We supply heating installers with boiler fittings, and they now buy a safety relief valve, an air vent and a pressure gauge separately for every closed system. We want one boiler safety group that does all three jobs and screws onto the boiler as a unit.

1. Protect boilers of up to 50 kW. It opens at 3 bar, within 0.15 bar, passes all the steam the boiler can make by 3.3 bar, and shuts again before the system falls to 2 bar.
2. The way from the boiler to the valve seat is nowhere narrower than the seat's bore.
3. It stands upright on a G1 male flow pipe and takes a G3/4 male discharge pipe, each with at least 12 mm of thread (ISO 228). The discharge pipe is tightened with up to 40 N m. It leaves away from the person reading the gauge, or to either side.
4. Water with up to 50% glycol, 110 °C for short times. Bodies and joints hold 4.5 bar.
5. Air leaves by itself at any pressure up to 3 bar. The vent is watertight from 1 bar, can be shut by hand, and its works come out for cleaning.
6. The gauge reads 0 to 4 bar on a dial at least 40 mm across.
7. The owner can test the valve by hand with at most 1 N m. It must shut if let go, and testing must not change its setting.
8. At most 140 mm high, 165 mm from discharge face to gauge face, and 0.65 kg.
9. 100,000 a year, at a works cost of no more than €10.
10. We forge and turn brass fittings and mould small plastic and rubber parts. We have no unscrewing cores for moulded inner threads and cannot grind spring ends.

---

**Decisions**

**1. What 50 kW and 3 bar fix**
- Steam to pass: 50 kW / 2,130 kJ/kg = 0.0235 kg/s, or 85 kg/h.
- I choose a 13 mm seat bore with a round sealing bead whose crest is 14.4 mm across. The spring must hold 163 mm² × 0.3 N/mm² = 48.9 N.
- At 4.5 bar the valve is pushed out of its 19 mm socket with 128 N, and the gauge out of its 16 mm socket with 90 N.

**2. The vent over the boiler pipe, the valve beside it**
- Air rises, so the float chamber stands straight above the inlet. With the valve there instead, air would collect under its seat and have to find its way sideways to the vent.
- Stacking the valve on the vent also loses: the vent reaches 125 mm, and the valve adds 50 mm above its shoulder, against a limit of 140 mm.
- The valve therefore stands on a side arm, 35 mm from the inlet's axis. The gauge plugs into the opposite arm and faces away from the discharge.
- Two 13 mm drills meet in the side arm's elbow. Run only 2 mm past each other's axis, they would leave 12.8 mm across. For a 13 mm ball their points must reach 6.5 × cos 45° × (1 + tan 31°) = 7.36 mm past it. They run 3.6 mm at full width and 3.9 mm more to the point, 7.5 mm in all, which leaves about 2 mm of wall there.

**3. Two brass bodies, so that the discharge can turn**
- One forging for manifold and valve would save a joint but fix the outlet's direction. I split them at a plug-in spigot.
- An M4 cone-point screw bears on the lower flank of a V groove that runs all round the spigot. It pulls the valve onto its shoulder at whatever angle is chosen.
- Tightening the discharge pipe bends the spigot. At the groove, 17.5 mm across with a 13 mm bore, the section modulus is 366 mm³: 40,000 / 366 = 109 MPa.
- Both bodies are hot-forged CW617N. Cut from solid, the manifold would need a block of about 41 × 92 × 102 mm, or 3.2 kg of brass, which the cost aim rules out.

**4. Full lift within 0.3 bar**
- A plain disc gains only 163 × 0.33 − 48.9 = 4.9 N by 3.3 bar. Against a 3.13 N/mm spring it lifts 1.6 mm. I estimate that 1.7 mm passes 50 kW of steam, so a plain disc has nothing in hand.
- So the disc sits in an EPDM diaphragm with a lip outside the seat. Escaping water is dammed under the lip and under the diaphragm's fold, which acts on about twice the seat's area.
- The disc then rises 3.5 mm to a fixed stop. Less the 0.3 mm by which the seat bites into the rubber, the opening is π × 13 × 3.2 = 131 mm², about the bore's 133 mm².

**5. A dry spring, set once**
- The diaphragm keeps water and scale off the spring: 1.4 mm wire, 13 mm outside, 8 active coils, pressed 15.6 mm. 15.6 × 3.13 = about 49 N. Its ends are closed but unground.
- The adjuster moves 2 mm each way: 2 × 3.13 / 163 = 0.038 N/mm², or 0.38 bar. A sleeve on it guides the stem, so unground ends cannot push the disc far off centre.
- The clamp ring, cover, adjuster and disc are PA6-GF30. They stay dry, and brass there would add mass and cost.

**6. A test knob meant to drop shut by itself**
- A screw-up knob could be left half open. Here four noses ride up four ramps and drop off the ends.
- The ramps rise 2.5 mm. The first 0.8 mm is play, which leaves the full spring force on the seat at rest; the other 1.7 mm lifts the disc.
- At their middle radius of 11.7 mm the ramps slope at 29°. Friction of 0.35 corresponds to 19°, so a knob released on the way up should run back, though rubbing at the retainer takes most of that margin.
- At the crests that rubbing, 0.1 N m against 57 N × 11.7 mm, adds 9° to the 19° at which friction holds a nose. Noses rounded at 0.8 mm, with 0.2 mm of flat between, could perch there over 0.2 + 2 × 0.9 × sin 28° = 1.0 mm of turn. So each nose ends in a sharp edge that lies along the crest and leaves it all at once. With nose and crest both moulded to a 0.1 mm radius, 2 × 0.2 × sin 28° = 0.19 mm is still left to perch on.
- Torque: 57 N × 11.7 mm × tan 48°, plus 0.1 N m of rubbing at the retainer, is about 0.85 N m.
- The knob never touches the adjuster.

**7. A small float that opens against 3 bar**
- The vent's nozzle has a 1 mm bore and a 1.4 mm rim. At 3 bar the shutter is held on with 1.54 × 0.3 = 0.46 N.
- The 9.9 g float pulls through a 15 : 2.2 lever: 0.097 × 6.8 = 0.66 N. The other 0.20 N is all that is left for friction.
- Float and top are PP. Valve plate and lever are PPS-GF40, which hardly swells in hot water.
- A cap on the spout shuts the vent by hand.

**8. Joints that seal without being tight**
- All three plug joints seal radially on 1.5 mm O-rings squeezed 20%. The valve and gauge sockets are 1 mm wider at the mouth, so the rings pass the screw hole and clip slots untouched.
- A wire clip holds the gauge, and a 14 mm flat neck in a slot keeps it upright.

**Making, at 100,000 a year**
- Manifold and valve housing: forged with one parting plane, then turned and milled. Every bore is reached from an open end.
- Vent lid: turned from bar and polished.
- Stem: cold headed, with a rolled groove. The disc is moulded over its head.
- Spring: coiled, coated and pressed solid once.
- Plastic pieces: injection moulded. Side slides form the outer threads of cover and adjuster. The cover's bore and the vent cap are tapped, for want of unscrewing cores, and the spout's thread is chased.
- Diaphragm and shutter: compression moulded. Cap seal: blanked from strip.
- Gauge clip: bent from wire.
- Bought: 50 mm gauge, O-rings, set screw, grooved pins and push-on retainer.

**Assembly**
1. Stretch the diaphragm over the disc and lower both into the housing.
2. Lay in the clamp ring and screw down the cover with locking compound.
3. Add spring and adjuster, set 3 bar on a test stand, and fuse the adjuster to the cover.
4. Fit knob, retainer and knob cap.
5. Weld the float shut. Button the shutter into the lever and pin the float to it. Put the O-ring on the valve plate and pin the lever to the plate.
6. Push the spout through the lid, grease the O-ring and screw the lid on. Plate and float turn with it. Press the seal into the vent cap and screw that on.
7. Fit the O-rings to spigot and gauge stem. Plug in the valve and tighten its screw. Plug in the gauge and push the clip home.
8. Leak test below the set pressure.

**Check against the brief**

1. Opening at 3 bar: set on the stand, with 0.38 bar of trim each way; to be tested. Capacity: estimated at 150 kg/h or more against 85; to be tested. Shutting: estimated at 2.5 bar; to be tested.
2. No narrowing: met by calculation. A 13 mm ball passes the elbow, as the drills' points reach 7.5 mm past the axes against the 7.36 mm needed.
3. Threads: met, 17 mm at the inlet and 14.5 mm at the outlet. Three outlet directions: met, as the V groove runs all round. 40 N m: 109 MPa calculated, without the groove's notch, and still to be set against the forging's yield strength; to be tested. Only the set screw resists a pull that swings the outlet sideways; how much it holds must be worked out.
4. Glycol, 110 °C and 4.5 bar: to be tested, the PP float above all.
5. Venting at 3 bar: 0.66 N against 0.46 N before friction; to be tested. Tight from 1 bar: to be tested. Shutting by hand: met, as 1.1 turns of the cap press its seal 0.25 mm onto the spout. Cleaning: plate, lever and float lift out together, but the system must first be depressurised, and the smooth lid has no flats for a spanner; it needs them, or a knurl. The cap has no second stop against water if the shutter leaks; the buyer has to be asked whether one is wanted.
6. Gauge: met, 0 to 4 bar on a 44.8 mm dial.
7. Hand test: met by calculation, 0.85 N m at a friction of 0.35. Shutting when let go: not assured at the ramps' very crest, where 0.19 mm of turn may still hold the knob, and more once the edges wear; nor on the ramps, where a friction of 0.37 would already hold it. Knob and cover need a more slippery pair of materials, and a crest on which no nose can rest; to be tested, above all there. Setting untouched: not shown. The knob clears the adjuster, but its noses push the cover with about 0.75 N m the way it unscrews, and the locking compound's hold on PA6-GF30 is unknown; without enough of it the cover needs a positive lock.
8. Height 125 mm and length 146 mm: met. Mass: estimated at 0.54 kg; to be weighed.
9. Cost: not costed, so €10 stays open until pieces and assembly are priced, before release. Near-shape forgings, moulded inner pieces and a bought gauge serve it.
10. Works' limits: met. No moulded inner threads and no ground spring.

design.py (build123d, millimetres) builds the pieces and their assembly, and ends with product, the parts list, where each made piece names the folder of its shop programs. Its other words: bodies: what moves as one, the first standing still; joins: how the copies of a body hold; joints: a tree, each at 0 in the pose drawn; holds_by: the pair that keeps a setting, or hand, or load; flexible: thin and springy; stops: copies that meet at the end of a range; loops: pins that close a linkage; followers: pushed along until they touch; springs: their two ends; order: each copy with the way it comes from, and how far; show: about six seconds of the product at work; stands: false if it is held, hung or bolted down; mounted: what a wall, door or bench holds; comes_out: pulls right out; along: threaded on before the wire is fixed; part_of: the larger machine; yearly: how many are made in a year; spec: the ratings, loads, sizes and flows of such a product; turn: leaves its place by turning. Part 1 of 2:

FILE: design.py
"""Boiler safety group, G1, 3 bar, 50 kW: a forged manifold with safety valve, air vent and gauge."""
from math import asin, cos, degrees, radians, sin, tan

from build123d import *


# Standard faces and threads
INLET_D, INLET_PITCH, INLET_CORE, INLET_THREAD = 33.25, 2.309, 30.5, 17  # ISO 228 G1 female
OUTLET_D, OUTLET_PITCH, OUTLET_CORE, OUTLET_THREAD = 26.44, 1.814, 24.5, 14.5  # ISO 228 G3/4 female
RIM_D, COVER_D, ADJUSTER_D, FINE_PITCH = 30, 30, 20, 1  # metric fine threads of vent lid, spring cover and adjuster
SPOUT_D, SPOUT_PITCH = 8, 0.75  # M8 x 0.75
# The outer threads of cover and adjuster are moulded between side slides
# The cover's bore and the vent cap are tapped, for want of unscrewing cores, and the spout's fine thread is chased
SCREW_D, SCREW_PITCH, SCREW_L, SCREW_TIP = 4, 0.7, 6, 0.4  # ISO 4027 M4 x 6, cone point
CORD, GLAND_DEPTH, GLAND_W = 1.5, 1.2, 2.15  # O-rings, squeezed 20%
PLUG_PLAY, PLUG_STEP, STEP_DEPTH = 0.08, 0.5, 7.5  # both sockets are wider at the mouth, so that no edge cuts the O-ring
STOCK, END_DRAFT, BLEND = 1.2, 6, 1.5  # of the forgings: on machined faces, and in inside corners
EDGE, BREAK = 0.6, 0.4  # chamfers, outside and inside
DRAFT = tan(radians(0.6))  # of the mouldings

# Manifold, from the middle of the inlet's face
NUT_AF, NUT_H = 38, 19.5
CONE_D, CONE_TOP_D, CONE_TOP = 35.5, 26, 30
COLUMN_D, COLUMN_BORE, COLUMN_TOP = 22, 16, 48.5
INLET_DEPTH, FUNNEL_TOP = 19.5, 31.5
CUP_D, COLLAR_D, COLLAR_Z, RIM_Z = 29, 32, 88, 102  # the float chamber
CHAMBER_D, CHAMBER_FLOOR = 25, 54
RIM_L, RIM_THREAD, RECESS_D, RECESS_H = 10.5, 8.5, 26, 3.5
RECESS_MOUTH, RECESS_LEAD = 27, 1.4  # a lead-in of 20 degrees, wider than the O-ring
ARM_Z = 23.5
ARM_D, PASSAGE_D, VALVE_Y = 18.4, 13, -35
PASSAGE_END, ELBOW_Z = VALVE_Y - 3.6, ARM_Z - 3.6  # where the two drills end, so deep that a 13 mm ball passes the elbow
ELBOW_D, ELBOW_TOP, SOCKET_D, SOCKET_Z = 19, 27.5, 24, 30
BAND_D, BAND_Z, SOCKET_TOP = 25, 38.5, 46
SOCKET_BORE, SOCKET_DEPTH, PAD_R = 19, 15, 14.5
PAD_W, PAD_Z, SCREW_Z = 9, 36.5, 41.8
SEAM_W, SEAM_H = 1.8, 0.25  # the trimmed flash
PORT_D, PORT_Y, PORT_END, PORT_BORE, PORT_DEPTH = 22, 26, 42, 16, 15.5  # the gauge's socket
KEY_W, KEY_PLAY, KEY_DEPTH = 14, 0.15, 2
CLIP_Y, SLOT_W, SLOT_FLOOR = 37, 2, 5.5

# Valve housing, from the middle of the shoulder that stands on the socket
NECK_D, NECK_H, BODY_D, BODY_Z = 22, 3, 29, 6.5
HEAD_D, HEAD_Z, HOUSING_H = 32.5, 24, 35
LUG_SPAN, LUG_Z, LUG_H = 29.5, 1.8, 6
BOSS_D, OUTLET_Z, OUTLET_MOUTH_D = 30, 16, 27.2
OUTLET_L, OUTLET_DEPTH, WAIST_D, WAIST_Y, LUG_T = 35, 17.5, 27, 10, 8
WINDOW_W, WINDOW_H, WINDOW_R, PILOT_D = 22, 13.8, 4.5, 15
WINDOW_END, PILOT_END = 5, 10  # from the valve's axis
ARROW_W, ARROW_H = 5, 0.5  # the raised flow arrows on both sides of the outlet
ARROW_Y, ARROW_L = -32, 11
ROOM_D, ROOM_FLOOR = 24.5, 7.5
SEAT_D, SEAT_R = 14.4, 1  # a round bead, which seals at its crest, 0.6 under the window
POCKET_D, POCKET_H, LEDGE_Z, COVER_THREAD = 27.8, 1.5, 26.5, 7  # tapped 2.8 pitches deeper than the cover goes
SPIGOT_L, SPIGOT_RING_Z, VEE_W, VEE_D = 14.5, -11, 0.5, 17.5
SPIGOT_WIDE = STEP_DEPTH - 0.3
VEE_Z = SCREW_Z - SOCKET_TOP + VEE_W / 2  # the screw's cone bears on the lower flank and draws the shoulder down

# Inside the safety valve
RUBBER_D = 18.6
RUBBER_FLOOR, RUBBER_T, BITE = 2, 0.8, 0.3  # 55 Shore A; the seat presses BITE into the floor
# The jet is dammed under the lip and in the room under the fold, and so lifts the disc fully by 3.3 bar; 1.7 of lift passes 50 kW of steam
LIP_W, LIP_H, FOLD_R = 1, 0.3, 1.6
RIM_W, RIM_T, RIM_ROOM = 0.9, 1.9, 0.4  # the diaphragm's beaded rim, and its room to bulge
FOOT_H, DISC_D, DISC_BORE, DISC_FLOOR, DISC_H, HUB_D, HUB_H = 2.5, 16.3, 13.4, 3, 15.9, 7, 6
STEM_D, STEM_L, STEM_HEAD_D, STEM_HEAD_H, GROOVE_D, GROOVE_W = 4, 34.8, 6.5, 1.5, 3.4, 0.6
RETAINER_D, RETAINER_H, RETAINER_T = 11.5, 1.3, 0.2  # toothed push-on retainer for a 4 mm shaft
SPRING_D, SPRING_WIRE, SPRING_COILS, SPRING_FREE = 13, 1.4, 8, 37.7  # 3.13 N/mm, and 48.9 N on the seat: 3 bar
LIFT, RING_ROOF, RING_NOSE = 3.5, 1.2, 0.85  # the clamp ring's roof ends the lift, whatever the setting
SETTING = 2  # the adjuster goes so far each way, 0.38 bar; the clamp ring stops it below
KNOB_PLAY = 0.8  # under the retainer, so that the knob never holds the disc off its seat
TOWER_D, TOWER_AF, COVER_H = 26.6, 24, 9
# The ramps rise at 29 degrees, so the spring turns back a knob that is let go on the way up
RAMPS, RAMP_H, RAMP_ANGLE, RAMP_START, RAMP_R, RAMP_W = 4, 2.5, 22, 34, ADJUSTER_D / 2 + 0.6, 2.2
ADJUSTER_H, ADJUSTER_ROOF, KEY_HOLE_D, KEY_HOLE_R = 5, 2.5, 1.5, 4.4
GUIDE_L, GUIDE_LAND, GUIDE_PLAY = 15.5, 2.5, 0.2  # the adjuster's sleeve guides the stem, and with it the disc

# Knob
KNOB_D, KNOB_H, FLANGE_D, FLANGE_H, KNOB_GAP = 31.4, 14.5, 32.4, 2, 0.5
FLUTES, FLUTE_R, FLUTE_DEPTH = 40, 0.85, 0.5
KNOB_BORE, KNOB_WALL, WELL_D, WELL_FLOOR, NOSE_W = 27.2, 1.8, 12.6, 6.2, 1.8
PLUG_D, PLUG_H, PLUG_WALL, BEAD, BEAD_Z, BEAD_PLAY = 18, 5, 0.8, 0.35, 1.6, 0.25  # the knob's cap, which snaps in by its thin skirt
CATCHES, CATCH_W, CATCH_WINDOW, CATCH_LEAD = 4, 4, 1.4, 1.5  # each catch stands over a window, so that it is no undercut

# Air vent; the valve plate from the middle of the chamber's rim
LID_D, LID_EDGE, SPOUT_X = 33, 1.5, 5
LID_H, LID_WALL, LID_THREAD, LID_HOLE = 11.5, 1.5, 8.4, 8.5
PLATE_D, PLATE_T, SKIRT_H, SKIRT_T = 28.6, 2, 4.3, 1.2
SPOUT_H, SPOUT_THREAD, TIP_D, SPOUT_BORE = 11.5, 7, 5.5, 3  # three pitches short of the cap's thread when that is shut
NOZZLE_D, NOZZLE_RIM, NOZZLE_L = 1, 1.4, 7.5
SHORT_ARM, LONG_ARM = 2.2, 15
PIN_D, PIN_L, FLOAT_PIN_L, PIN_HOLE = 1.5, 12, 8, 1.7  # ISO 8745; each pin's grooved end is tight in its hole
LEVER_W, RAIL_T, EYE_R, TIP_R, BRIDGE_T, BRIDGE_L, EAR_T = 7.5, 1.5, 2.2, 2, 1.3, 3.6, 2
SHUTTER_D, SHUTTER_T, SHUTTER_NECK = 2.6, 1.1, 1.6  # 40 Shore A
FLOAT_D, FLOAT_H, FLOAT_WALL, FLOAT_TOP_T, FLOAT_DROP = 23, 29.5, 3.5, 2, 4.5
FLOAT_RIBS, FLOAT_PLAY = 6, 0.45  # play at each guide rib; hot, the float grows by a third of it
WELD_MELT, WELD_L, FLASH_TRAP = 0.15, 1.4, 0.8  # a shear joint for the ultrasonic weld
BALLAST_L, BALLAST_T = 24, 3.5  # brings the float to 10 g, which pulls the shutter open against 3.5 bar
FIN_T, FIN_W, FIN_WALL, HOOK_PLAY = 2.4, 6.5, 1.5, 0.8  # the float hangs on its pin by a closed slot
DIMPLE_D, DIMPLE_DEPTH = 5, 1.6  # clears the shutter's barb, so that the float can rise until the nozzle is shut
CAP_D, CAP_TOP_D, CAP_H, CAP_GRIP, CAP_RIBS = 11.4, 10.3, 18.2, 10.7, 60
CAP_SLOT_W, CAP_SLOT_H, CAP_SLOT_ANGLE = 2, 6.5, -30
CAP_GAP, CAP_MOUTH, CAP_THREAD, CAP_BORE, CAP_ROOF = 1.3, 1, 10.2, 7.25, 1.8
SEAL_D, SEAL_T, SEAL_GAP, SEAL_SQUEEZE = 7.3, 1.5, 0.6, 0.25  # the rubber disc in the cap, which shuts the spout

# Gauge, from the shoulder of its stem, and its clip
GAUGE_D, GAUGE_RISE = 50, 13
GAUGE_DEPTH, GAUGE_NECK, GAUGE_PLUG, GAUGE_RING_Z, GAUGE_GROOVE, GAUGE_SWEEP = 26, 10, 13, -9.5, 1.6, 270
CLIP_WIRE, CLIP_HALF, CLIP_BACK, CLIP_R = 1.5, 7.75, 17.5, 3.2
CLIP_WRAP, CLIP_FLARE, CLIP_TIP = 28, 55, 3

# Places and angles in the product
SEAT_Z = ROOM_FLOOR + SEAT_R
RUBBER_Z = SOCKET_TOP + SEAT_Z - BITE
RUBBER_RIM_Z = LEDGE_Z - POCKET_H - SEAT_Z + BITE
FOOT_D, FOLD_Z = RUBBER_D - 2 * RUBBER_T, RUBBER_RIM_Z + RUBBER_T + 0.2
DISC_Z = RUBBER_Z + RUBBER_FLOOR
RING_Z = SOCKET_TOP + LEDGE_Z
COVER_Z = DISC_Z + DISC_H + LIFT + RING_ROOF
COVER_FOOT = SOCKET_TOP + HOUSING_H - COVER_Z
ADJUSTER_Z = COVER_Z + SETTING
SPRING_Z = DISC_Z + DISC_FLOOR
SPRING_L = ADJUSTER_Z + ADJUSTER_H - ADJUSTER_ROOF - SPRING_Z
KNOB_Z = SOCKET_TOP + HOUSING_H + KNOB_GAP
RETAINER_Z = KNOB_Z + WELL_FLOOR + KNOB_PLAY
GROOVE_Z = RETAINER_Z + RETAINER_H - GROOVE_W - DISC_Z
KNOB_BACK = 360 / RAMPS - RAMP_START - RAMP_ANGLE - degrees(DRAFT * RAMP_H / RAMP_R)
CATCH_ANGLE = degrees(CATCH_W / (PLUG_D / 2 + BEAD))
LID_TOP = RIM_Z + PLATE_T + LID_WALL
CAP_Z = LID_TOP + CAP_GAP
SEAL_Z = CAP_Z + CAP_H - CAP_ROOF - SEAL_T
CAP_SHUT = -360 * (SEAL_GAP + SEAL_SQUEEZE) / SPOUT_PITCH
TIP_H = SEAL_Z - SEAL_GAP - RIM_Z
PIVOT_X, PIVOT_Z = SPOUT_X + SHORT_ARM, RIM_Z - NOZZLE_L
HOOK_X, HOOK_Z = PIVOT_X - LONG_ARM, PIVOT_Z - FLOAT_DROP - CHAMBER_FLOOR - FLOAT_H
LEVER_SWING = degrees(asin(FLOAT_DROP / LONG_ARM))
HOOK_OPEN_X = PIVOT_X - LONG_ARM * cos(radians(LEVER_SWING))
GAUGE_Y = PORT_END - KEY_DEPTH

UP, DOWN = (Align.CENTER, Align.CENTER, Align.MIN), (Align.CENTER, Align.CENTER, Align.MAX)
VALVE_PLANE, VALVE_AXIS = Plane.XZ.offset(-VALVE_Y), Axis((0, VALVE_Y, 0), (0, 0, 1))
ARM_PLANE, ARM_AXIS = Plane.XY.offset(ARM_Z), Axis((0, 0, ARM_Z), (0, 1, 0))
OUTLET_PLANE, OUTLET_AXIS = Plane.XY.offset(OUTLET_Z), Axis((0, 0, OUTLET_Z), (0, 1, 0))
LEAD_IN = PLUG_STEP / tan(radians(30))
DRILL_POINT = tan(radians(31))


def outline(*points, on=Plane.XZ):
    """A face through the points; a point's third number rounds its corner."""
    with BuildSketch() as sketch:
        Polygon(*[p[:2] for p in points], align=None)
        for x, y, radius in (p for p in points if len(p) == 3):
            fillet(sketch.vertices().sort_by_distance((x, y, 0))[0], radius)
    return on * sketch.sketch


def crown(d):
    """How far a forged end of this diameter stands out at its middle."""
    return STOCK + d / 2 * tan(radians(END_DRAFT))


def valve_socket():
    """The elbow and its socket, with the set screw's pad."""
    top, w = SOCKET_TOP + 8, PAD_W / 2
    with BuildPart() as pad:
        extrude(outline((-w, PAD_Z + 0.3, 1.5), (0, PAD_Z, 20), (w, PAD_Z + 0.3, 1.5), (w, top - 3, 1.5), (-w, top - 3, 1.5)), PAD_R + 1, dir=(0, -1, 0))
        Cylinder(PAD_R, top, align=UP, mode=Mode.INTERSECT)
        fillet(pad.faces().sort_by(Axis.Y)[0].edges(), 0.7)
    with BuildPart() as socket:
        revolve(outline((0, ARM_Z - ELBOW_D / 2), (ELBOW_D / 2, ARM_Z - ELBOW_D / 2, ELBOW_D / 2 - 0.2), (ELBOW_D / 2, ELBOW_TOP, 1.5),
                        (SOCKET_D / 2, SOCKET_Z, 1.5), (SOCKET_D / 2, BAND_Z - 0.5, 1), (BAND_D / 2, BAND_Z + 0.5, 1), (BAND_D / 2, top), (0, top)))
        add(pad.part)
        fillet(socket.edges(Select.NEW), 0.7)
        revolve(outline((0, SOCKET_TOP + crown(2 * PAD_R + 2)), (PAD_R + 1, SOCKET_TOP + STOCK), (PAD_R + 1, top), (0, top)), mode=Mode.SUBTRACT)
    return socket.part


def manifold_forging():
    nut_r = NUT_AF / 2 + 3
    with BuildPart() as forging:
        with BuildSketch(Plane.XY.offset(-5)) as octagon:
            RegularPolygon(NUT_AF / 2, 8, major_radius=False)
            fillet(octagon.vertices(), 3)
        extrude(amount=NUT_H + 10)
        revolve(outline((0, -crown(2 * nut_r)), (nut_r, -STOCK), (nut_r, NUT_H - 1.6), (0, NUT_H + 5.4)), mode=Mode.INTERSECT)
        fillet([e for e in forging.edges() if e.bounding_box().min.Z > NUT_H / 2], BLEND + 0.3)
        # cone, column and float chamber
        revolve(outline((0, NUT_H - 2), (CONE_D / 2, NUT_H - 2), (CONE_TOP_D / 2, CONE_TOP, 4), (COLUMN_D / 2, CONE_TOP + 2, 3),
                        (COLUMN_D / 2, COLUMN_TOP, 3), (CUP_D / 2, COLUMN_TOP + 3.5, 3), (CUP_D / 2, COLLAR_Z - 2, 3), (COLLAR_D / 2, COLLAR_Z, 3),
                        (COLLAR_D / 2, RIM_Z + STOCK, 1.5), (0, RIM_Z + crown(COLLAR_D))))
        fillet(forging.edges(Select.NEW), BLEND + 0.3)
        # both arms and the gauge's socket
        revolve(outline((0, VALVE_Y), (ARM_D / 2, VALVE_Y), (ARM_D / 2, PORT_Y - 2.5, 3), (PORT_D / 2, PORT_Y, 2),
                        (PORT_D / 2, PORT_END + STOCK, 1.5), (0, PORT_END + crown(PORT_D)), on=ARM_PLANE), ARM_AXIS)
        fillet(forging.edges(Select.NEW), BLEND)
        with Locations((0, VALVE_Y)):
            add(valve_socket())
        fillet(forging.edges(Select.NEW), BLEND)
        # the trimmed flash, down pad and socket, round the elbow, under the arm and down the octagon's corner
        front, elbow_r, corner = VALVE_Y - SEAM_H, ELBOW_D / 2, NUT_AF / 2 / cos(radians(22.5))
        extrude(outline((front - PAD_R, SOCKET_TOP + 0.8), (front - PAD_R, PAD_Z - SEAM_H, 0.9), (front - SOCKET_D / 2, PAD_Z - SEAM_H, 0.7),
                        (front - SOCKET_D / 2, SOCKET_Z - 0.1, 1.7), (front - elbow_r, ELBOW_TOP - 0.1, 1.3),
                        (front - elbow_r, ARM_Z - elbow_r - SEAM_H, elbow_r), (-corner, ARM_Z - elbow_r - SEAM_H, BLEND), (-corner, 0), (0, 0), (0, ARM_Z),
                        (VALVE_Y, ARM_Z), (VALVE_Y, SOCKET_TOP + 0.8), on=Plane.YZ), SEAM_W / 2, both=True)
    return forging.part


def socket_profile(bore, mouth, depth):
    """A plug-in socket from its floor to its mouth."""
    r, step = bore / 2, mouth - STEP_DEPTH
    return [(PASSAGE_D / 2, mouth - depth), (r, mouth - depth), (r, step - LEAD_IN), (r + PLUG_STEP, step), (r + PLUG_STEP, mouth)]


def plug_profile(bore, length, wide):
    """A plug from its tip to its shoulder, without the grooves."""
    r = (bore - PLUG_PLAY) / 2
    return [(r - PLUG_STEP, -length), (r, LEAD_IN - length), (r, -wide - LEAD_IN), (r + PLUG_STEP, -wide), (r + PLUG_STEP, 0)]


def make_manifold():
    point = PASSAGE_D / 2 * DRILL_POINT
    with BuildPart() as manifold:
        add(manifold_forging())
        # the inlet
        revolve(outline((0, -5), (NUT_AF, -5), (NUT_AF, 1), (NUT_AF / 2 + 2, 1), (NUT_AF / 2, 0), (INLET_D / 2 + BREAK, 0), (INLET_D / 2, BREAK),
                        (INLET_D / 2, INLET_THREAD), (INLET_CORE / 2, INLET_THREAD), (INLET_CORE / 2, INLET_DEPTH), (COLUMN_BORE / 2, FUNNEL_TOP),
                        (COLUMN_BORE / 2, RIM_Z), (0, RIM_Z)), mode=Mode.SUBTRACT)
        # the float chamber and its rim
        revolve(outline((0, CHAMBER_FLOOR), (CHAMBER_D / 2, CHAMBER_FLOOR), (CHAMBER_D / 2, RIM_Z - RECESS_H), (RECESS_D / 2, RIM_Z - RECESS_H),
                        (RECESS_D / 2, RIM_Z - RECESS_LEAD), (RECESS_MOUTH / 2, RIM_Z), (RIM_D / 2 - EDGE, RIM_Z), (RIM_D / 2, RIM_Z - EDGE), (RIM_D / 2, RIM_Z - RIM_L),
                        (RIM_D / 2 + 2, RIM_Z - RIM_L - 2), (RIM_D / 2 + 2, RIM_Z + 5), (0, RIM_Z + 5)), mode=Mode.SUBTRACT)
        # the valve's socket
        revolve(outline((0, ELBOW_Z - point), (PASSAGE_D / 2, ELBOW_Z), *socket_profile(SOCKET_BORE, SOCKET_TOP, SOCKET_DEPTH),
                        (PAD_R + 3, SOCKET_TOP), (PAD_R + 3, SOCKET_TOP + 5), (0, SOCKET_TOP + 5), on=VALVE_PLANE), VALVE_AXIS, mode=Mode.SUBTRACT)
        with Locations(Plane(origin=(0, VALVE_Y, SCREW_Z), z_dir=(0, -1, 0))):
            Cylinder(SCREW_D / 2, PAD_R + 1, align=UP, mode=Mode.SUBTRACT)
        # the passage through both arms, and the gauge's socket
        revolve(outline((0, PASSAGE_END - point), (PASSAGE_D / 2, PASSAGE_END), *socket_profile(PORT_BORE, PORT_END, PORT_DEPTH),
                        (PORT_D, PORT_END), (PORT_D, PORT_END + 5), (0, PORT_END + 5), on=ARM_PLANE), ARM_AXIS, mode=Mode.SUBTRACT)
        with Locations((0, PORT_END, ARM_Z)):
            Box(KEY_W + KEY_PLAY, 2 * KEY_DEPTH, PORT_D + 2, mode=Mode.SUBTRACT)
        with Locations(*[(0, CLIP_Y, ARM_Z + side * (SLOT_FLOOR + 4)) for side in (1, -1)]):
            Box(PORT_D, SLOT_W, 8, mode=Mode.SUBTRACT)
    return manifold.part


def housing_forging():
    tip_d = SOCKET_BORE + 2 * STOCK
    with BuildPart() as forging:
        revolve(outline((0, -SPIGOT_L - crown(tip_d)), (tip_d / 2, -SPIGOT_L - STOCK, 1.5), (NECK_D / 2, -STEP_DEPTH),
                        (NECK_D / 2, NECK_H, 1.5), (BODY_D / 2, BODY_Z, 2), (BODY_D / 2, HEAD_Z - 2, 2), (HEAD_D / 2, HEAD_Z, 2),
                        (HEAD_D / 2, HOUSING_H + STOCK, 1.5), (0, HOUSING_H + crown(HEAD_D))))
        with PolarLocations(0, 2):
            add(lug())
        fillet(forging.edges(Select.NEW), 0.7)
        revolve(outline((0, 0), (WAIST_D / 2, 0), (WAIST_D / 2, -WAIST_Y, 3), (BOSS_D / 2, -WAIST_Y - 5, 3), (BOSS_D / 2, -OUTLET_L - STOCK, 1.5),
                        (0, -OUTLET_L - crown(BOSS_D)), on=OUTLET_PLANE), OUTLET_AXIS)
        fillet(forging.edges(Select.NEW), BLEND)
        add([flow_arrow(), mirror(flow_arrow(), Plane.YZ, mode=Mode.PRIVATE)])
    return forging.part


def flow_arrow():
    root, w, barb = BOSS_D / 2 - 0.5, ARROW_W / 2, ARROW_Y + ARROW_W
    with BuildPart() as arrow:
        with BuildSketch(Plane.YZ.offset(root).shift_origin((root, 0, OUTLET_Z))):
            Polygon((ARROW_Y, 0), (barb, -w), (barb, -w / 2), (ARROW_Y + ARROW_L, -w / 2), (ARROW_Y + ARROW_L, w / 2), (barb, w / 2), (barb, w), align=None)
        extrude(amount=BOSS_D / 2 + ARROW_H - root, taper=15)
    return arrow.part

def lug():
    root = NECK_D / 2 - 2
    with BuildPart() as block:
        with BuildSketch(Plane.YZ.offset(root)):
            with Locations((0, LUG_Z + LUG_H / 2)):
                RectangleRounded(LUG_T + 0.5, LUG_H + 0.5, 1.5)
        extrude(amount=LUG_SPAN / 2 - root, taper=3)
        fillet(block.edges().group_by(Axis.X)[-1], 0.8)
    return block.part

def make_valve_housing():
    core, low, high, bottom = (COVER_D - FINE_PITCH) / 2, -SPIGOT_L - 5, HOUSING_H + 5, OUTLET_DEPTH - OUTLET_L
    with BuildPart() as housing:
        add(housing_forging())
        # the spigot, with its grooves for O-ring and set screw
        revolve(outline((0, -SPIGOT_L), *plug_profile(SOCKET_BORE, SPIGOT_L, SPIGOT_WIDE), (NECK_D, 0), (NECK_D, low), (0, low)), mode=Mode.SUBTRACT)
        with BuildSketch(Plane.XZ):
            with Locations((SOCKET_BORE / 2 - GLAND_DEPTH, SPIGOT_RING_Z)):
                Rectangle(2, GLAND_W, align=(Align.MIN, Align.CENTER))
            with Locations((VEE_D / 2, VEE_Z)):
                Polygon((0, -VEE_W / 2), (2, -VEE_W / 2 - 2), (2, VEE_W / 2 + 2), (0, VEE_W / 2), align=None)
        revolve(mode=Mode.SUBTRACT)
        # bore, seat, valve room, the diaphragm's pocket and the cover's thread
        with BuildSketch(Plane.XZ):
            Polygon((PASSAGE_D / 2, ROOM_FLOOR), (ROOM_D / 2, ROOM_FLOOR), (ROOM_D / 2, LEDGE_Z - POCKET_H), (POCKET_D / 2, LEDGE_Z - POCKET_H), (POCKET_D / 2, LEDGE_Z), (core, LEDGE_Z),
                    (core, HOUSING_H - COVER_THREAD), (COVER_D / 2, HOUSING_H - COVER_THREAD), (COVER_D / 2, HOUSING_H - BREAK / 2),
                    (COVER_D / 2 + BREAK / 2, HOUSING_H), (HEAD_D / 2 - EDGE, HOUSING_H), (HEAD_D / 2 + EDGE, HOUSING_H - 2 * EDGE),
                    (HEAD_D / 2 + EDGE, high), (PASSAGE_D / 2, high), align=None)
            with Locations((SEAT_D / 2, ROOM_FLOOR)):
                Circle(SEAT_R, mode=Mode.SUBTRACT)
        revolve(mode=Mode.SUBTRACT)
        with Locations((0, 0, high)):
            Hole(PASSAGE_D / 2)
        # outlet and window
        revolve(outline((0, -OUTLET_L - 5), (BOSS_D, -OUTLET_L - 5), (BOSS_D, -OUTLET_L), (OUTLET_MOUTH_D / 2, -OUTLET_L),
                        (OUTLET_D / 2, (OUTLET_MOUTH_D - OUTLET_D) / 2 - OUTLET_L), (OUTLET_D / 2, OUTLET_THREAD - OUTLET_L), (OUTLET_CORE / 2, OUTLET_THREAD - OUTLET_L),
                        (OUTLET_CORE / 2, bottom), (PILOT_D / 2, bottom + (OUTLET_CORE - PILOT_D) / 2 * DRILL_POINT), (PILOT_D / 2, -PILOT_END),
                        (0, -PILOT_END), on=OUTLET_PLANE), OUTLET_AXIS, mode=Mode.SUBTRACT)
        with BuildSketch(Plane.XZ.offset(WINDOW_END)):
            with Locations((0, OUTLET_Z)):
                RectangleRounded(WINDOW_W, WINDOW_H, WINDOW_R)
        extrude(amount=OUTLET_L - OUTLET_DEPTH, mode=Mode.SUBTRACT)
    return housing.part


def make_diaphragm():
    r, foot, rim_z = RUBBER_D / 2, FOOT_D / 2, RUBBER_RIM_Z
    fold, rim, hollow = foot + 2 * FOLD_R, POCKET_D / 2 - RIM_ROOM, FOLD_R - RUBBER_T
    with BuildPart() as diaphragm:
        revolve(outline((0, 0), (r - LIP_W, 0), (r - LIP_W + LIP_H, -LIP_H), (r, -LIP_H, 0.2), (r, FOLD_Z + hollow, hollow - 0.05),
                        (fold - RUBBER_T, FOLD_Z + hollow, hollow - 0.05), (fold - RUBBER_T, rim_z, 0.5), (rim, rim_z), (rim, rim_z + RIM_T, 0.3),
                        (rim - RIM_W, rim_z + RIM_T, 0.3), (rim - RIM_W, rim_z + RUBBER_T), (fold, rim_z + RUBBER_T), (fold, FOLD_Z + FOLD_R, FOLD_R - 0.05),
                        (foot, FOLD_Z + FOLD_R, FOLD_R - 0.05), (foot, FOLD_Z - LIFT), (DISC_D / 2, FOLD_Z - LIFT - 1), (DISC_D / 2, RUBBER_FLOOR + FOOT_H + 0.4),
                        (foot, RUBBER_FLOOR + FOOT_H), (foot, RUBBER_FLOOR, 0.4), (0, RUBBER_FLOOR)))
    return diaphragm.part


def make_disc():
    """Moulded over the stem's head."""
    with BuildPart() as disc:
        revolve(outline((0, 0), (FOOT_D / 2, 0, 0.4), (FOOT_D / 2, FOOT_H), (DISC_D / 2, FOOT_H + 0.4), (DISC_D / 2 - DRAFT * (DISC_H - FOOT_H), DISC_H),
                        (DISC_BORE / 2 + DRAFT * (DISC_H - DISC_FLOOR), DISC_H), (DISC_BORE / 2, DISC_FLOOR, 0.3), (HUB_D / 2 + 0.1, DISC_FLOOR, 0.6),
                        (HUB_D / 2, HUB_H), (0, HUB_H)))
        add(make_stem(), mode=Mode.SUBTRACT)
    return disc.part


def stem_profile():
    return [(0, 0), (STEM_HEAD_D / 2, 0), (STEM_HEAD_D / 2, STEM_HEAD_H - 0.3), (STEM_HEAD_D / 2 - 0.3, STEM_HEAD_H), (STEM_D / 2, STEM_HEAD_H),
            (STEM_D / 2, STEM_L - 0.3), (STEM_D / 2 - 0.3, STEM_L), (0, STEM_L)]


def make_stem():
    with BuildPart() as stem:
        revolve(outline(*stem_profile()))
        with BuildSketch(Plane.XY.offset(GROOVE_Z)):
            Circle(STEM_D)
            Circle(GROOVE_D / 2, mode=Mode.SUBTRACT)
        extrude(amount=GROOVE_W, mode=Mode.SUBTRACT)
    return stem.part


def make_spring():
    with BuildPart() as spring:
        Cylinder(SPRING_D / 2, SPRING_L, align=UP)
        Cylinder(SPRING_D / 2 - SPRING_WIRE, SPRING_L, align=UP, mode=Mode.SUBTRACT)
    return spring.part


def make_clamp_ring():
    """Stands still on the housing's ledge while the cover turns on it; its nose hooks behind the diaphragm's rim."""
    r, h = (COVER_D - FINE_PITCH) / 2 - 0.1, COVER_Z - RING_Z
    hole, inner, nose = DISC_BORE / 2 + 0.2, FOOT_D / 2 + 2 * FOLD_R + 0.15, POCKET_D / 2 - RIM_ROOM - RIM_W - 0.05
    with BuildPart() as ring:
        revolve(outline((inner, -RING_NOSE, 0.2), (nose, -RING_NOSE, 0.2), (nose, 0), (r, 0), (r - DRAFT * h, h, 0.4), (hole, h),
                        (hole, h - RING_ROOF), (inner - DRAFT * h, h - RING_ROOF, 1)))
    return ring.part


def ramp():
    """One helical ramp, rising anticlockwise out of the cover's top."""
    outer, foot = RAMP_R + RAMP_W, COVER_H - RAMP_H - 0.3
    with BuildPart() as part:
        with BuildLine():
            path = Helix(RAMP_H * 360 / RAMP_ANGLE, RAMP_H, RAMP_R, center=(0, 0, COVER_H))
        sweep(outline((RAMP_R, foot), (outer, foot), (outer, COVER_H), (RAMP_R, COVER_H)), path, is_frenet=True)
    return part.part


def make_spring_cover():
    r, bore, groove = COVER_D / 2, ADJUSTER_D / 2, TOWER_D / 2 - 1
    with BuildPart() as cover:
        revolve(outline((bore, 0), (groove - 0.9, 0), (groove - 0.8, COVER_FOOT - 1.8, 0.6), (groove + 0.6, COVER_FOOT - 1.8, 0.6), (groove + 0.7, 0),
                        (r - EDGE, 0), (r, EDGE), (r, COVER_FOOT), (TOWER_D / 2, COVER_FOOT, 0.5), (TOWER_D / 2 - 6 * DRAFT, COVER_H),
                        (bore + BREAK / 2, COVER_H), (bore, COVER_H - BREAK / 2)))
        with PolarLocations(0, RAMPS, RAMP_START):
            add(ramp())
        for side in (1, -1):  # spanner flats
            extrude(outline((side * TOWER_AF / 2, COVER_FOOT), (side * r, COVER_FOOT), (side * r, COVER_H + 3), (side * (TOWER_AF / 2 - 9 * DRAFT), COVER_H + 3),
                            on=Plane.YZ), TOWER_D / 2, both=True, mode=Mode.SUBTRACT)
    return cover.part


def make_adjuster():
    r, seat, hole, end = ADJUSTER_D / 2, ADJUSTER_H - ADJUSTER_ROOF, (STEM_D + GUIDE_PLAY) / 2, ADJUSTER_H - GUIDE_L
    with BuildPart() as adjuster:
        revolve(outline((DISC_BORE / 2 + 0.3, 0), (r - EDGE, 0), (r, EDGE), (r, ADJUSTER_H - EDGE), (r - EDGE, ADJUSTER_H),
                        (hole + DRAFT * (GUIDE_L - GUIDE_LAND), ADJUSTER_H), (hole, end + GUIDE_LAND), (hole, end), (HUB_D / 2 - DRAFT * GUIDE_L, end),
                        (HUB_D / 2, seat), (DISC_BORE / 2, seat, 0.3)))
        with Locations((0, 0, ADJUSTER_H)), PolarLocations(KEY_HOLE_R, 2, 90):  # for the setting key; they also vent the spring room
            Hole(KEY_HOLE_D / 2)
    return adjuster.part


def catch_windows():
    """The room under the knob's catches, which is open downward."""
    with BuildPart() as windows:
        with BuildSketch(Plane.XY.offset(KNOB_H - PLUG_H + BEAD_Z + BEAD_PLAY)):
            with PolarLocations(PLUG_D / 2 + BEAD - CATCH_WINDOW / 2 + 0.05, CATCHES, 45):
                Rectangle(CATCH_WINDOW, CATCH_W + 0.4)
        extrude(amount=-BEAD_Z - BEAD_PLAY - KNOB_WALL - 1, taper=-1)
    return windows.part


def make_knob():
    hole, roof, well_r, recess = STEM_D / 2 + 0.15, KNOB_H - KNOB_WALL, WELL_D / 2 + 1.3, PLUG_D / 2 + BEAD
    nose_z, step = COVER_Z + COVER_H - KNOB_Z, KNOB_H - PLUG_H
    with BuildPart() as knob:
        revolve(outline((KNOB_BORE / 2, 0), (FLANGE_D / 2, 0), (FLANGE_D / 2, FLANGE_H, 0.3), (KNOB_D / 2, FLANGE_H), (KNOB_D / 2 - DRAFT * KNOB_H, KNOB_H, 1.5),
                        (recess + 0.05, KNOB_H), (recess, step), (WELL_D / 2, step), (WELL_D / 2 - 0.1, WELL_FLOOR, 0.3), (hole, WELL_FLOOR),
                        (hole, WELL_FLOOR - KNOB_WALL), (well_r - 0.1, WELL_FLOOR - KNOB_WALL, 1), (well_r, step - KNOB_WALL, 0.4),
                        (recess + KNOB_WALL - 0.1, step - KNOB_WALL, 1), (recess + KNOB_WALL, roof, 0.6), (KNOB_BORE / 2 - DRAFT * roof, roof, 0.6)))
        with Locations((0, 0, FLANGE_H)), PolarLocations(KNOB_D / 2 + FLUTE_R - FLUTE_DEPTH, FLUTES):
            Cone(FLUTE_R, FLUTE_R + DRAFT * KNOB_H, KNOB_H, align=UP, mode=Mode.SUBTRACT)
        # each nose rides on a sharp radial edge, which leaves the ramp's crest all at once; ahead of it the nose rises as steeply as the ramp's inner side
        nose_rise = NOSE_W * RAMP_H / radians(RAMP_ANGLE) / RAMP_R
        nose = outline((0, nose_z), (NOSE_W, nose_z + nose_rise), (NOSE_W + 0.1, roof + 0.5), (-0.1, roof + 0.5), on=Plane.YZ.offset(recess + 0.6))
        with PolarLocations(0, RAMPS):  # the noses that ride on the ramps
            add(extrude(nose, KNOB_BORE / 2 - recess - 0.2, dir=(1, 0, 0), mode=Mode.PRIVATE))
        catch = outline((PLUG_D / 2, step), (recess + 0.5, step), (recess + 0.5, KNOB_H), (recess, KNOB_H), (PLUG_D / 2, KNOB_H - CATCH_LEAD))
        with PolarLocations(0, CATCHES, 45 - CATCH_ANGLE / 2):
            add(revolve(catch, revolution_arc=CATCH_ANGLE, mode=Mode.PRIVATE))
        add(catch_windows(), mode=Mode.SUBTRACT)
    return knob.part


def make_knob_cap():
    r, lean = PLUG_D / 2 - 0.05, DRAFT * PLUG_H
    with BuildPart() as cap:
        revolve(outline((r - lean, PLUG_H), (r, BEAD_Z), (r + BEAD, BEAD_Z), (r + BEAD, BEAD_Z / 2), (r, 0), (r - PLUG_WALL, 0),
                        (r - PLUG_WALL - lean, PLUG_H - PLUG_WALL, 0.4), (0, PLUG_H - PLUG_WALL), (0, PLUG_H)))
    return cap.part


def make_vent_lid():
    roof, core = LID_H - LID_WALL, (RIM_D - FINE_PITCH) / 2
    with BuildPart() as lid:
        revolve(outline((RIM_D / 2 + 0.2, 0), (LID_D / 2 - 0.3, 0), (LID_D / 2, 0.3), (LID_D / 2, LID_H, LID_EDGE), (0, LID_H), (0, roof),
                        (core, roof), (core, LID_THREAD), (RIM_D / 2, LID_THREAD), (RIM_D / 2, 0.2)))
        with Locations((SPOUT_X, 0, LID_H)):
            Hole(LID_HOLE / 2)
    return lid.part


def make_valve_plate():
    skirt, shoulder, lug_y = RECESS_D / 2 - GLAND_DEPTH, RECESS_D / 2 - 0.1, LEVER_W / 2 + 0.2 + EAR_T / 2
    spout_plane, spout_axis = Plane.XZ.shift_origin((SPOUT_X, 0, 0)), Axis((SPOUT_X, 0, 0), (0, 0, 1))
    with BuildPart() as plate:
        revolve(outline((0, 0), (skirt - SKIRT_T - 0.05, 0, 0.5), (skirt - SKIRT_T, -SKIRT_H), (skirt - 0.3, -SKIRT_H), (skirt, 0.5 - SKIRT_H),
                        (skirt, GLAND_W - RECESS_H), (shoulder, GLAND_W - RECESS_H), (shoulder, 0), (PLATE_D / 2, 0), (PLATE_D / 2, PLATE_T), (0, PLATE_T)))
        revolve(outline((0, -NOZZLE_L), (NOZZLE_RIM / 2, -NOZZLE_L), (TIP_D / 2 - 0.3, -2), (TIP_D / 2, 0), (SPOUT_D / 2 + 0.1, 1), (SPOUT_D / 2, SPOUT_H - SPOUT_THREAD),
                        (SPOUT_D / 2, SPOUT_H - 0.5), (SPOUT_D / 2 - 0.5, SPOUT_H), (TIP_D / 2, SPOUT_H, 0.4), (TIP_D / 2 - 0.1, TIP_H, 0.4), (0, TIP_H), on=spout_plane), spout_axis)
        revolve(outline((0, -NOZZLE_L), (NOZZLE_D / 2, -NOZZLE_L), (NOZZLE_D / 2, 2 - NOZZLE_L), (SPOUT_BORE / 2 - DRAFT * TIP_H, -1.5), (SPOUT_BORE / 2, TIP_H), (0, TIP_H),
                        on=spout_plane), spout_axis, mode=Mode.SUBTRACT)
        for side in (1, -1):  # the lever's lugs
            with BuildSketch():
                with Locations((PIVOT_X, side * lug_y)):
                    RectangleRounded(2 * EYE_R, EAR_T, 0.5)
            extrude(amount=-NOZZLE_L - EYE_R, taper=0.6)
        with Locations((PIVOT_X, 0, -NOZZLE_L)):
            Cylinder(PIN_D / 2, PIN_L + 1, rotation=(90, 0, 0), mode=Mode.SUBTRACT)
    return plate.part


def make_lever():
    """From the middle of its pivot."""
    inside = LEVER_W - 2 * RAIL_T
    with BuildPart() as lever:
        with BuildSketch(Plane.XZ):
            Circle(EYE_R)
            Polygon((0, -EYE_R), (0, EYE_R), (-LONG_ARM, TIP_R), (-LONG_ARM, -TIP_R), (-2 * SHORT_ARM, -EYE_R), align=None)
            with Locations((-LONG_ARM, 0)):
                Circle(TIP_R)
                Circle(PIN_D / 2, mode=Mode.SUBTRACT)
            Circle(PIN_HOLE / 2, mode=Mode.SUBTRACT)
        extrude(amount=LEVER_W / 2, both=True)
        Box(3 * LONG_ARM, inside, 3 * EYE_R, mode=Mode.SUBTRACT)
        with Locations((-SHORT_ARM, 0, -EYE_R)):
            Box(BRIDGE_L, inside, BRIDGE_T, align=UP)
            Cylinder(SHUTTER_NECK / 2, BRIDGE_T, align=UP, mode=Mode.SUBTRACT)
    return lever.part


def make_shutter():
    """From the underside of its head."""
    with BuildPart() as shutter:
        revolve(outline((0, SHUTTER_T), (SHUTTER_D / 2, SHUTTER_T, 0.3), (SHUTTER_D / 2, 0), (SHUTTER_NECK / 2, 0), (SHUTTER_NECK / 2, -BRIDGE_T),
                        (SHUTTER_NECK / 2 + 0.35, -BRIDGE_T), (SHUTTER_NECK / 2 + 0.35, -BRIDGE_T - 0.5), (0.6, -BRIDGE_T - 1.6), (0, -BRIDGE_T - 1.6)))
    return shutter.part


def make_float():
    r, lean, guide = FLOAT_D / 2, DRAFT * FLOAT_H, CHAMBER_D / 2 - FLOAT_PLAY
    bore, trap = r - FLOAT_WALL, FLOAT_H - FLASH_TRAP
    with BuildPart() as body:
        revolve(outline((0, 0), (r - lean, 0, 1), (r, FLOAT_H), (bore + FLASH_TRAP, FLOAT_H), (bore + FLASH_TRAP, trap), (bore, trap), (bore, trap - WELD_L),
                        (bore - lean, FLOAT_WALL, 1.5), (0, FLOAT_WALL)))
        with BuildSketch(Plane.XY.offset(FLOAT_H)):  # guide ribs, between which air and water pass
            with PolarLocations(guide - 1.3, FLOAT_RIBS, 30):
                Circle(1.3)
        extrude(amount=2 - FLOAT_H, taper=0.6)
        with Locations((0, 0, -1)):  # keeps the column open when the float lies on the floor
            Cylinder(2.5, FLOAT_D + 2, rotation=(0, 90, 0), mode=Mode.SUBTRACT)
    return body.part


def hook_slot(length=FIN_T):
    """Lets the float's pin wander as the lever swings."""
    with BuildPart() as slot:
        with BuildSketch(Plane.XZ.offset(FIN_T / 2 + 0.1)):
            with Locations(((HOOK_X + HOOK_OPEN_X) / 2, HOOK_Z)):
                SlotCenterToCenter(HOOK_OPEN_X - HOOK_X + 2 * HOOK_PLAY, PIN_HOLE)
        extrude(amount=-length - 0.2)
    return slot.part


def make_float_top():
    r, top = FLOAT_D / 2, HOOK_Z + PIN_HOLE / 2 + FIN_WALL
    weld, plug, lean = r - FLOAT_WALL + WELD_MELT, r - FLOAT_WALL - 0.15, DRAFT * BALLAST_L
    weld_end = -FLASH_TRAP - WELD_L
    with BuildPart() as lid:
        revolve(outline((0, -1.5), (plug - BALLAST_T, -1.5, 1.5), (plug - BALLAST_T + lean, -BALLAST_L), (plug - lean, -BALLAST_L), (plug, weld_end - 0.3),
                        (weld, weld_end), (weld + 0.03, 0), (r, 0), (r, FLOAT_TOP_T, 0.3), (0, FLOAT_TOP_T)))
        with BuildSketch(Plane.XY.offset(FLOAT_TOP_T)):
            with Locations(((HOOK_X + HOOK_OPEN_X) / 2, 0)):
                Rectangle(FIN_W, FIN_T)
        extrude(amount=top - FLOAT_TOP_T, taper=0.6)
        fillet(lid.edges().group_by(Axis.Z)[-1].filter_by(Axis.Y), 2.2)
        add(hook_slot(), mode=Mode.SUBTRACT)
        with BuildSketch(Plane.XY.offset(FLOAT_TOP_T)):
            with Locations((SPOUT_X, 0)):
                Circle(DIMPLE_D / 2)
        extrude(amount=-DIMPLE_DEPTH, taper=3, mode=Mode.SUBTRACT)
        fillet(lid.edges(Select.LAST).sort_by(Axis.Z)[0], 0.5)
    return lid.part


def air_slot():
    with BuildPart() as slot:
        with BuildSketch(Plane.XY.offset(CAP_H - CAP_SLOT_H)):
            with PolarLocations(CAP_TOP_D / 2, 1, CAP_SLOT_ANGLE):
                RectangleRounded(4.2, CAP_SLOT_W, 0.5)
        extrude(amount=CAP_SLOT_H, taper=-0.6)
    return slot.part

def make_vent_cap():
    r, roof = CAP_TOP_D / 2, CAP_H - CAP_ROOF
    with BuildPart() as cap:
        for z, tip in ((0, CAP_D / 2), (CAP_GRIP, CAP_D / 2 - 0.15)):
            with BuildSketch(Plane.XY.offset(z)):
                Polygon(*[Vector(tip - 0.3 * (k % 2), 0).rotate(Axis.Z, 180 * k / CAP_RIBS) for k in range(2 * CAP_RIBS)], align=None)
        loft(ruled=True)
        revolve(outline((0, CAP_GRIP), (r, CAP_GRIP), (r - 0.1, CAP_H - 1, 0.5), (r - 1.1, CAP_H, 0.5), (0, CAP_H)))
        revolve(outline((0, 0), (SPOUT_D / 2 + 0.25, 0), (SPOUT_D / 2 + 0.2, CAP_MOUTH - 0.2), (SPOUT_D / 2, CAP_MOUTH), (SPOUT_D / 2, CAP_THREAD),
                        (CAP_BORE / 2, CAP_THREAD), (CAP_BORE / 2 - 0.1, roof, 0.4), (0, roof)), mode=Mode.SUBTRACT)
        add(air_slot(), mode=Mode.SUBTRACT)
    return cap.part


def make_cap_seal():
    with BuildPart() as seal:
        Cylinder(SEAL_D / 2, SEAL_T, align=UP)
    return seal.part

def clip_leg():
    """Half of the clip's centre line, from the middle of its back to one tip, round the axis of the gauge's stem."""
    with BuildLine() as leg:
        back = FilletPolyline((CLIP_BACK, 0), (CLIP_BACK, CLIP_HALF), (0, CLIP_HALF), radius=CLIP_R)
        wrap = JernArc(back @ 1, back % 1, CLIP_HALF, CLIP_WRAP)
        flare = JernArc(wrap @ 1, wrap % 1, CLIP_R, -CLIP_FLARE)
        Line(flare @ 1, flare @ 1 + (flare % 1) * CLIP_TIP)
    return leg.wire()


def make_gauge_clip():
    with BuildPart() as clip:
        with BuildSketch(Plane.XZ):
            with Locations((CLIP_BACK, 0)):
                Circle(CLIP_WIRE / 2)
        sweep(path=clip_leg())
        mirror(about=Plane.XZ)
    return clip.part


def make_gauge_stem():
    with BuildPart() as stem:
        revolve(outline((1.25, 0), (1.25, -GAUGE_PLUG), *plug_profile(PORT_BORE, GAUGE_PLUG, SPIGOT_WIDE - KEY_DEPTH)))
        with BuildSketch(Plane.XZ):
            with Locations((CLIP_HALF - CLIP_WIRE / 2, CLIP_Y - GAUGE_Y)):
                Rectangle(2, GAUGE_GROOVE, align=(Align.MIN, Align.CENTER))
            with Locations((PORT_BORE / 2 - GLAND_DEPTH, GAUGE_RING_Z)):
                Rectangle(2, GLAND_W, align=(Align.MIN, Align.CENTER))
        revolve(mode=Mode.SUBTRACT)
        Box(KEY_W, PORT_BORE + 3, GAUGE_NECK + 2, align=UP)
        with Locations((0, 5, GAUGE_NECK + 2)):  # the block inside the case, which carries tube and movement
            Box(KEY_W + 4, PORT_BORE + 10, 4, align=UP)
    return stem.part


def make_gauge_case():
    r = GAUGE_D / 2
    with BuildPart() as case:
        revolve(outline((0, 0), (r, 0, 2.5), (r, GAUGE_DEPTH, 0.6), (r - 1.5, GAUGE_DEPTH), (r - 1.5, GAUGE_DEPTH - 0.7), (r - 1.1, GAUGE_DEPTH - 0.7),
                        (r - 1.1, GAUGE_DEPTH - 1.5), (r - 2.5, GAUGE_DEPTH - 1.5), (r - 2.5, GAUGE_DEPTH - 5), (0, GAUGE_DEPTH - 5)))
        with Locations((0, -GAUGE_RISE, -GAUGE_NECK)):
            add(make_gauge_stem(), mode=Mode.SUBTRACT)
    return case.part


def make_gauge_dial():
    with BuildPart() as dial:
        with BuildSketch():
            Circle(GAUGE_D / 2 - 2.6)
            with PolarLocations(19.5, 41, -45, GAUGE_SWEEP, endpoint=True):  # a tick for each 0.1 bar
                Rectangle(1.6, 0.3, mode=Mode.SUBTRACT)
            with PolarLocations(18.5, 5, -45, GAUGE_SWEEP, endpoint=True):
                Rectangle(3.6, 0.7, mode=Mode.SUBTRACT)
        extrude(amount=0.5)
    return dial.part


def make_gauge_pointer():
    with BuildPart() as pointer:
        with BuildSketch():
            Circle(2.5)
            Polygon((-1.2, -6.5), (1.2, -6.5), (0.2, 18), (-0.2, 18), align=None)
        extrude(amount=0.5)
    return pointer.part


def make_gauge_window():
    with BuildPart() as window:
        Cylinder(GAUGE_D / 2 - 1.5, 1.5, align=UP)
        Cylinder(GAUGE_D / 2 - 1.1, 0.8, align=UP)  # the bead that snaps into the case
    return window.part


def make_o_ring(bore):
    with BuildPart() as ring:
        Torus((bore + CORD) / 2, CORD / 2)
    return ring.part


def make_set_screw():
    with BuildPart() as screw:
        Cylinder(SCREW_D / 2, SCREW_L, align=DOWN)
        chamfer(screw.edges().filter_by(GeomType.CIRCLE).sort_by(Axis.Z)[0], (SCREW_D - SCREW_TIP) / 2)
        chamfer(screw.edges().filter_by(GeomType.CIRCLE).sort_by(Axis.Z)[-1], 0.45)
        with BuildSketch():
            RegularPolygon(1, 6, major_radius=False)
        extrude(amount=-2.3, mode=Mode.SUBTRACT)
    return screw.part


def make_retainer():
    r, flat, t = RETAINER_D / 2, RETAINER_D / 2 - 1.75, RETAINER_T
    with BuildPart() as retainer:
        revolve(outline((r, 0), (r, t), (flat, t), (GROOVE_D / 2, RETAINER_H), (GROOVE_D / 2, RETAINER_H - t), (flat, 0)))
        with PolarLocations(STEM_D / 2, 4):  # the gaps between its teeth
            Box(2 * (flat - STEM_D / 2) - 0.4, 0.8, 2 * RETAINER_H + 1, mode=Mode.SUBTRACT)
    return retainer.part


def make_pin(length):
    with BuildPart() as pin:
        Cylinder(PIN_D / 2, length, align=UP)
        chamfer(pin.edges().filter_by(GeomType.CIRCLE), 0.15)
    return pin.part


if __name__ == "__main__":
    gauge = Location(Plane(origin=(0, GAUGE_Y, ARM_Z), x_dir=(-1, 0, 0), z_dir=(0, 1, 0)))
    face = gauge * Location((0, GAUGE_RISE, GAUGE_NECK + GAUGE_DEPTH))
    lever = Location((PIVOT_X, 0, PIVOT_Z), (0, -LEVER_SWING, 0))  # dry: the float lies on the floor and the vent is open
    assembly = Compound(children=[
        Location() * make_manifold(),  # Manifold-1
        Location((0, VALVE_Y, SOCKET_TOP)) * make_valve_housing(),  # Valve housing-1
        Location((0, VALVE_Y, SOCKET_TOP + SPIGOT_RING_Z)) * make_o_ring(16),  # Spigot O-ring-1
        Location((0, VALVE_Y - (VEE_D + SCREW_TIP) / 2 - SCREW_L, SCREW_Z), (90, 0, 0)) * make_set_screw(),  # Set screw-1
        Location((0, VALVE_Y, RUBBER_Z)) * make_diaphragm(),  # Diaphragm-1
        Location((0, VALVE_Y, DISC_Z)) * make_disc(),  # Disc-1
        Location((0, VALVE_Y, DISC_Z)) * make_stem(),  # Stem-1
        Location((0, VALVE_Y, SPRING_Z)) * make_spring(),  # Spring-1
        Location((0, VALVE_Y, RING_Z)) * make_clamp_ring(),  # Clamp ring-1
        Location((0, VALVE_Y, COVER_Z)) * make_spring_cover(),  # Spring cover-1
        Location((0, VALVE_Y, ADJUSTER_Z)) * make_adjuster(),  # Adjuster-1
        Location((0, VALVE_Y, KNOB_Z)) * make_knob(),  # Knob-1
        Location((0, VALVE_Y, RETAINER_Z)) * make_retainer(),  # Retainer-1
        Location((0, VALVE_Y, KNOB_Z + KNOB_H - PLUG_H)) * make_knob_cap(),  # Knob cap-1
        Location((0, 0, LID_TOP - LID_H)) * make_vent_lid(),  # Vent lid-1
        Location((0, 0, RIM_Z)) * make_valve_plate(),  # Valve plate-1
        Location((0, 0, RIM_Z - RECESS_H + GLAND_W / 2)) * make_o_ring(23),  # Plate O-ring-1
        lever * make_lever(),  # Lever-1
        Location((PIVOT_X, PIN_L / 2, PIVOT_Z), (90, 0, 0)) * make_pin(PIN_L),  # Lever pin-1
        lever * Location((-LONG_ARM, FLOAT_PIN_L / 2, 0), (90, 0, 0)) * make_pin(FLOAT_PIN_L),  # Float pin-1
        lever * Location((-SHORT_ARM, 0, BRIDGE_T - EYE_R)) * make_shutter(),  # Shutter-1
        Location((0, 0, CHAMBER_FLOOR)) * make_float(),  # Float-1
        Location((0, 0, CHAMBER_FLOOR + FLOAT_H)) * make_float_top(),  # Float top-1
        Location((SPOUT_X, 0, CAP_Z)) * make_vent_cap(),  # Vent cap-1
        Location((SPOUT_X, 0, SEAL_Z)) * make_cap_seal(),  # Cap seal-1
        gauge * make_gauge_stem(),  # Gauge stem-1
        face * Location((0, 0, -GAUGE_DEPTH)) * make_gauge_case(),  # Gauge case-1
        face * Location((0, 0, -5)) * make_gauge_dial(),  # Gauge dial-1
        face * Location((0, 0, -4.3), (0, 0, GAUGE_SWEEP / 2)) * make_gauge_pointer(),  # Gauge pointer-1
        face * Location((0, 0, -1.5)) * make_gauge_window(),  # Gauge window-1
        gauge * Location((0, 0, GAUGE_RING_Z)) * make_o_ring(13),  # Gauge O-ring-1
        Location((0, CLIP_Y, ARM_Z), (90, 0, 0)) * make_gauge_clip(),  # Gauge clip-1
    ])


def thread(male, d, pitch, start, end, x=0):
    return {"male": male, "d": d, "pitch": pitch, "from": [x, 0, start], "to": [x, 0, end]}


GAUGE = "pressure gauge 50, 0 to 4 bar, for water to 120 C, plug-in stem 16 low on the back"
GAUGE_PARTS = ["Gauge stem-1", "Gauge case-1", "Gauge dial-1", "Gauge pointer-1", "Gauge window-1"]
ABOVE, BELOW = [0, 0, 1], [0, 0, -1]

product = {
    "name": "Boiler safety group",
    "yearly": 100000,
    "pieces": {
        "Manifold": {"folder": "manifold", "material": "brass CW617N", "finish": "brass",
                     "threads": [thread(False, INLET_D, INLET_PITCH, 0, INLET_THREAD), thread(True, RIM_D, FINE_PITCH, RIM_Z, RIM_Z - RIM_THREAD)]},
        "Valve housing": {"folder": "valve_housing", "material": "brass CW617N", "finish": "brass",
                          "threads": [thread(False, COVER_D, FINE_PITCH, HOUSING_H, HOUSING_H - COVER_THREAD),
                                      {"male": False, "d": OUTLET_D, "pitch": OUTLET_PITCH, "from": [0, -OUTLET_L, OUTLET_Z], "to": [0, OUTLET_THREAD - OUTLET_L, OUTLET_Z]}]},
        "Diaphragm": {"folder": "diaphragm", "material": "rubber EPDM", "finish": "black rubber"},
        "Disc": {"folder": "disc", "material": "PA6-GF30", "finish": "black plastic"},
        "Stem": {"folder": "stem", "material": "brass C260", "finish": "brass"},
        "Spring": {"folder": "spring", "material": "spring steel", "finish": "zinc steel"},  # EN 10270-1 DH wire, dry behind the diaphragm; its ends are left unground
        "Clamp ring": {"folder": "clamp_ring", "material": "PA6-GF30", "finish": "black plastic"},
        "Spring cover": {"folder": "spring_cover", "material": "PA6-GF30", "finish": "black plastic",
                         "threads": [thread(True, COVER_D, FINE_PITCH, 0, COVER_FOOT), thread(False, ADJUSTER_D, FINE_PITCH, COVER_H, 0)]},
        "Adjuster": {"folder": "adjuster", "material": "PA6-GF30", "finish": "black plastic", "threads": [thread(True, ADJUSTER_D, FINE_PITCH, 0, ADJUSTER_H)]},
        "Knob": {"folder": "knob", "material": "PA6", "finish": "#d2343a plastic"},
        "Knob cap": {"folder": "knob_cap", "material": "PA6", "finish": "#d2343a plastic"},
        "Vent lid": {"folder": "vent_lid", "material": "brass C360", "finish": "polished brass", "threads": [thread(False, RIM_D, FINE_PITCH, 0, LID_THREAD)]},
        "Valve plate": {"folder": "valve_plate", "material": "PPS-GF40", "finish": "black plastic",
                        "threads": [thread(True, SPOUT_D, SPOUT_PITCH, SPOUT_H, SPOUT_H - SPOUT_THREAD, SPOUT_X)]},
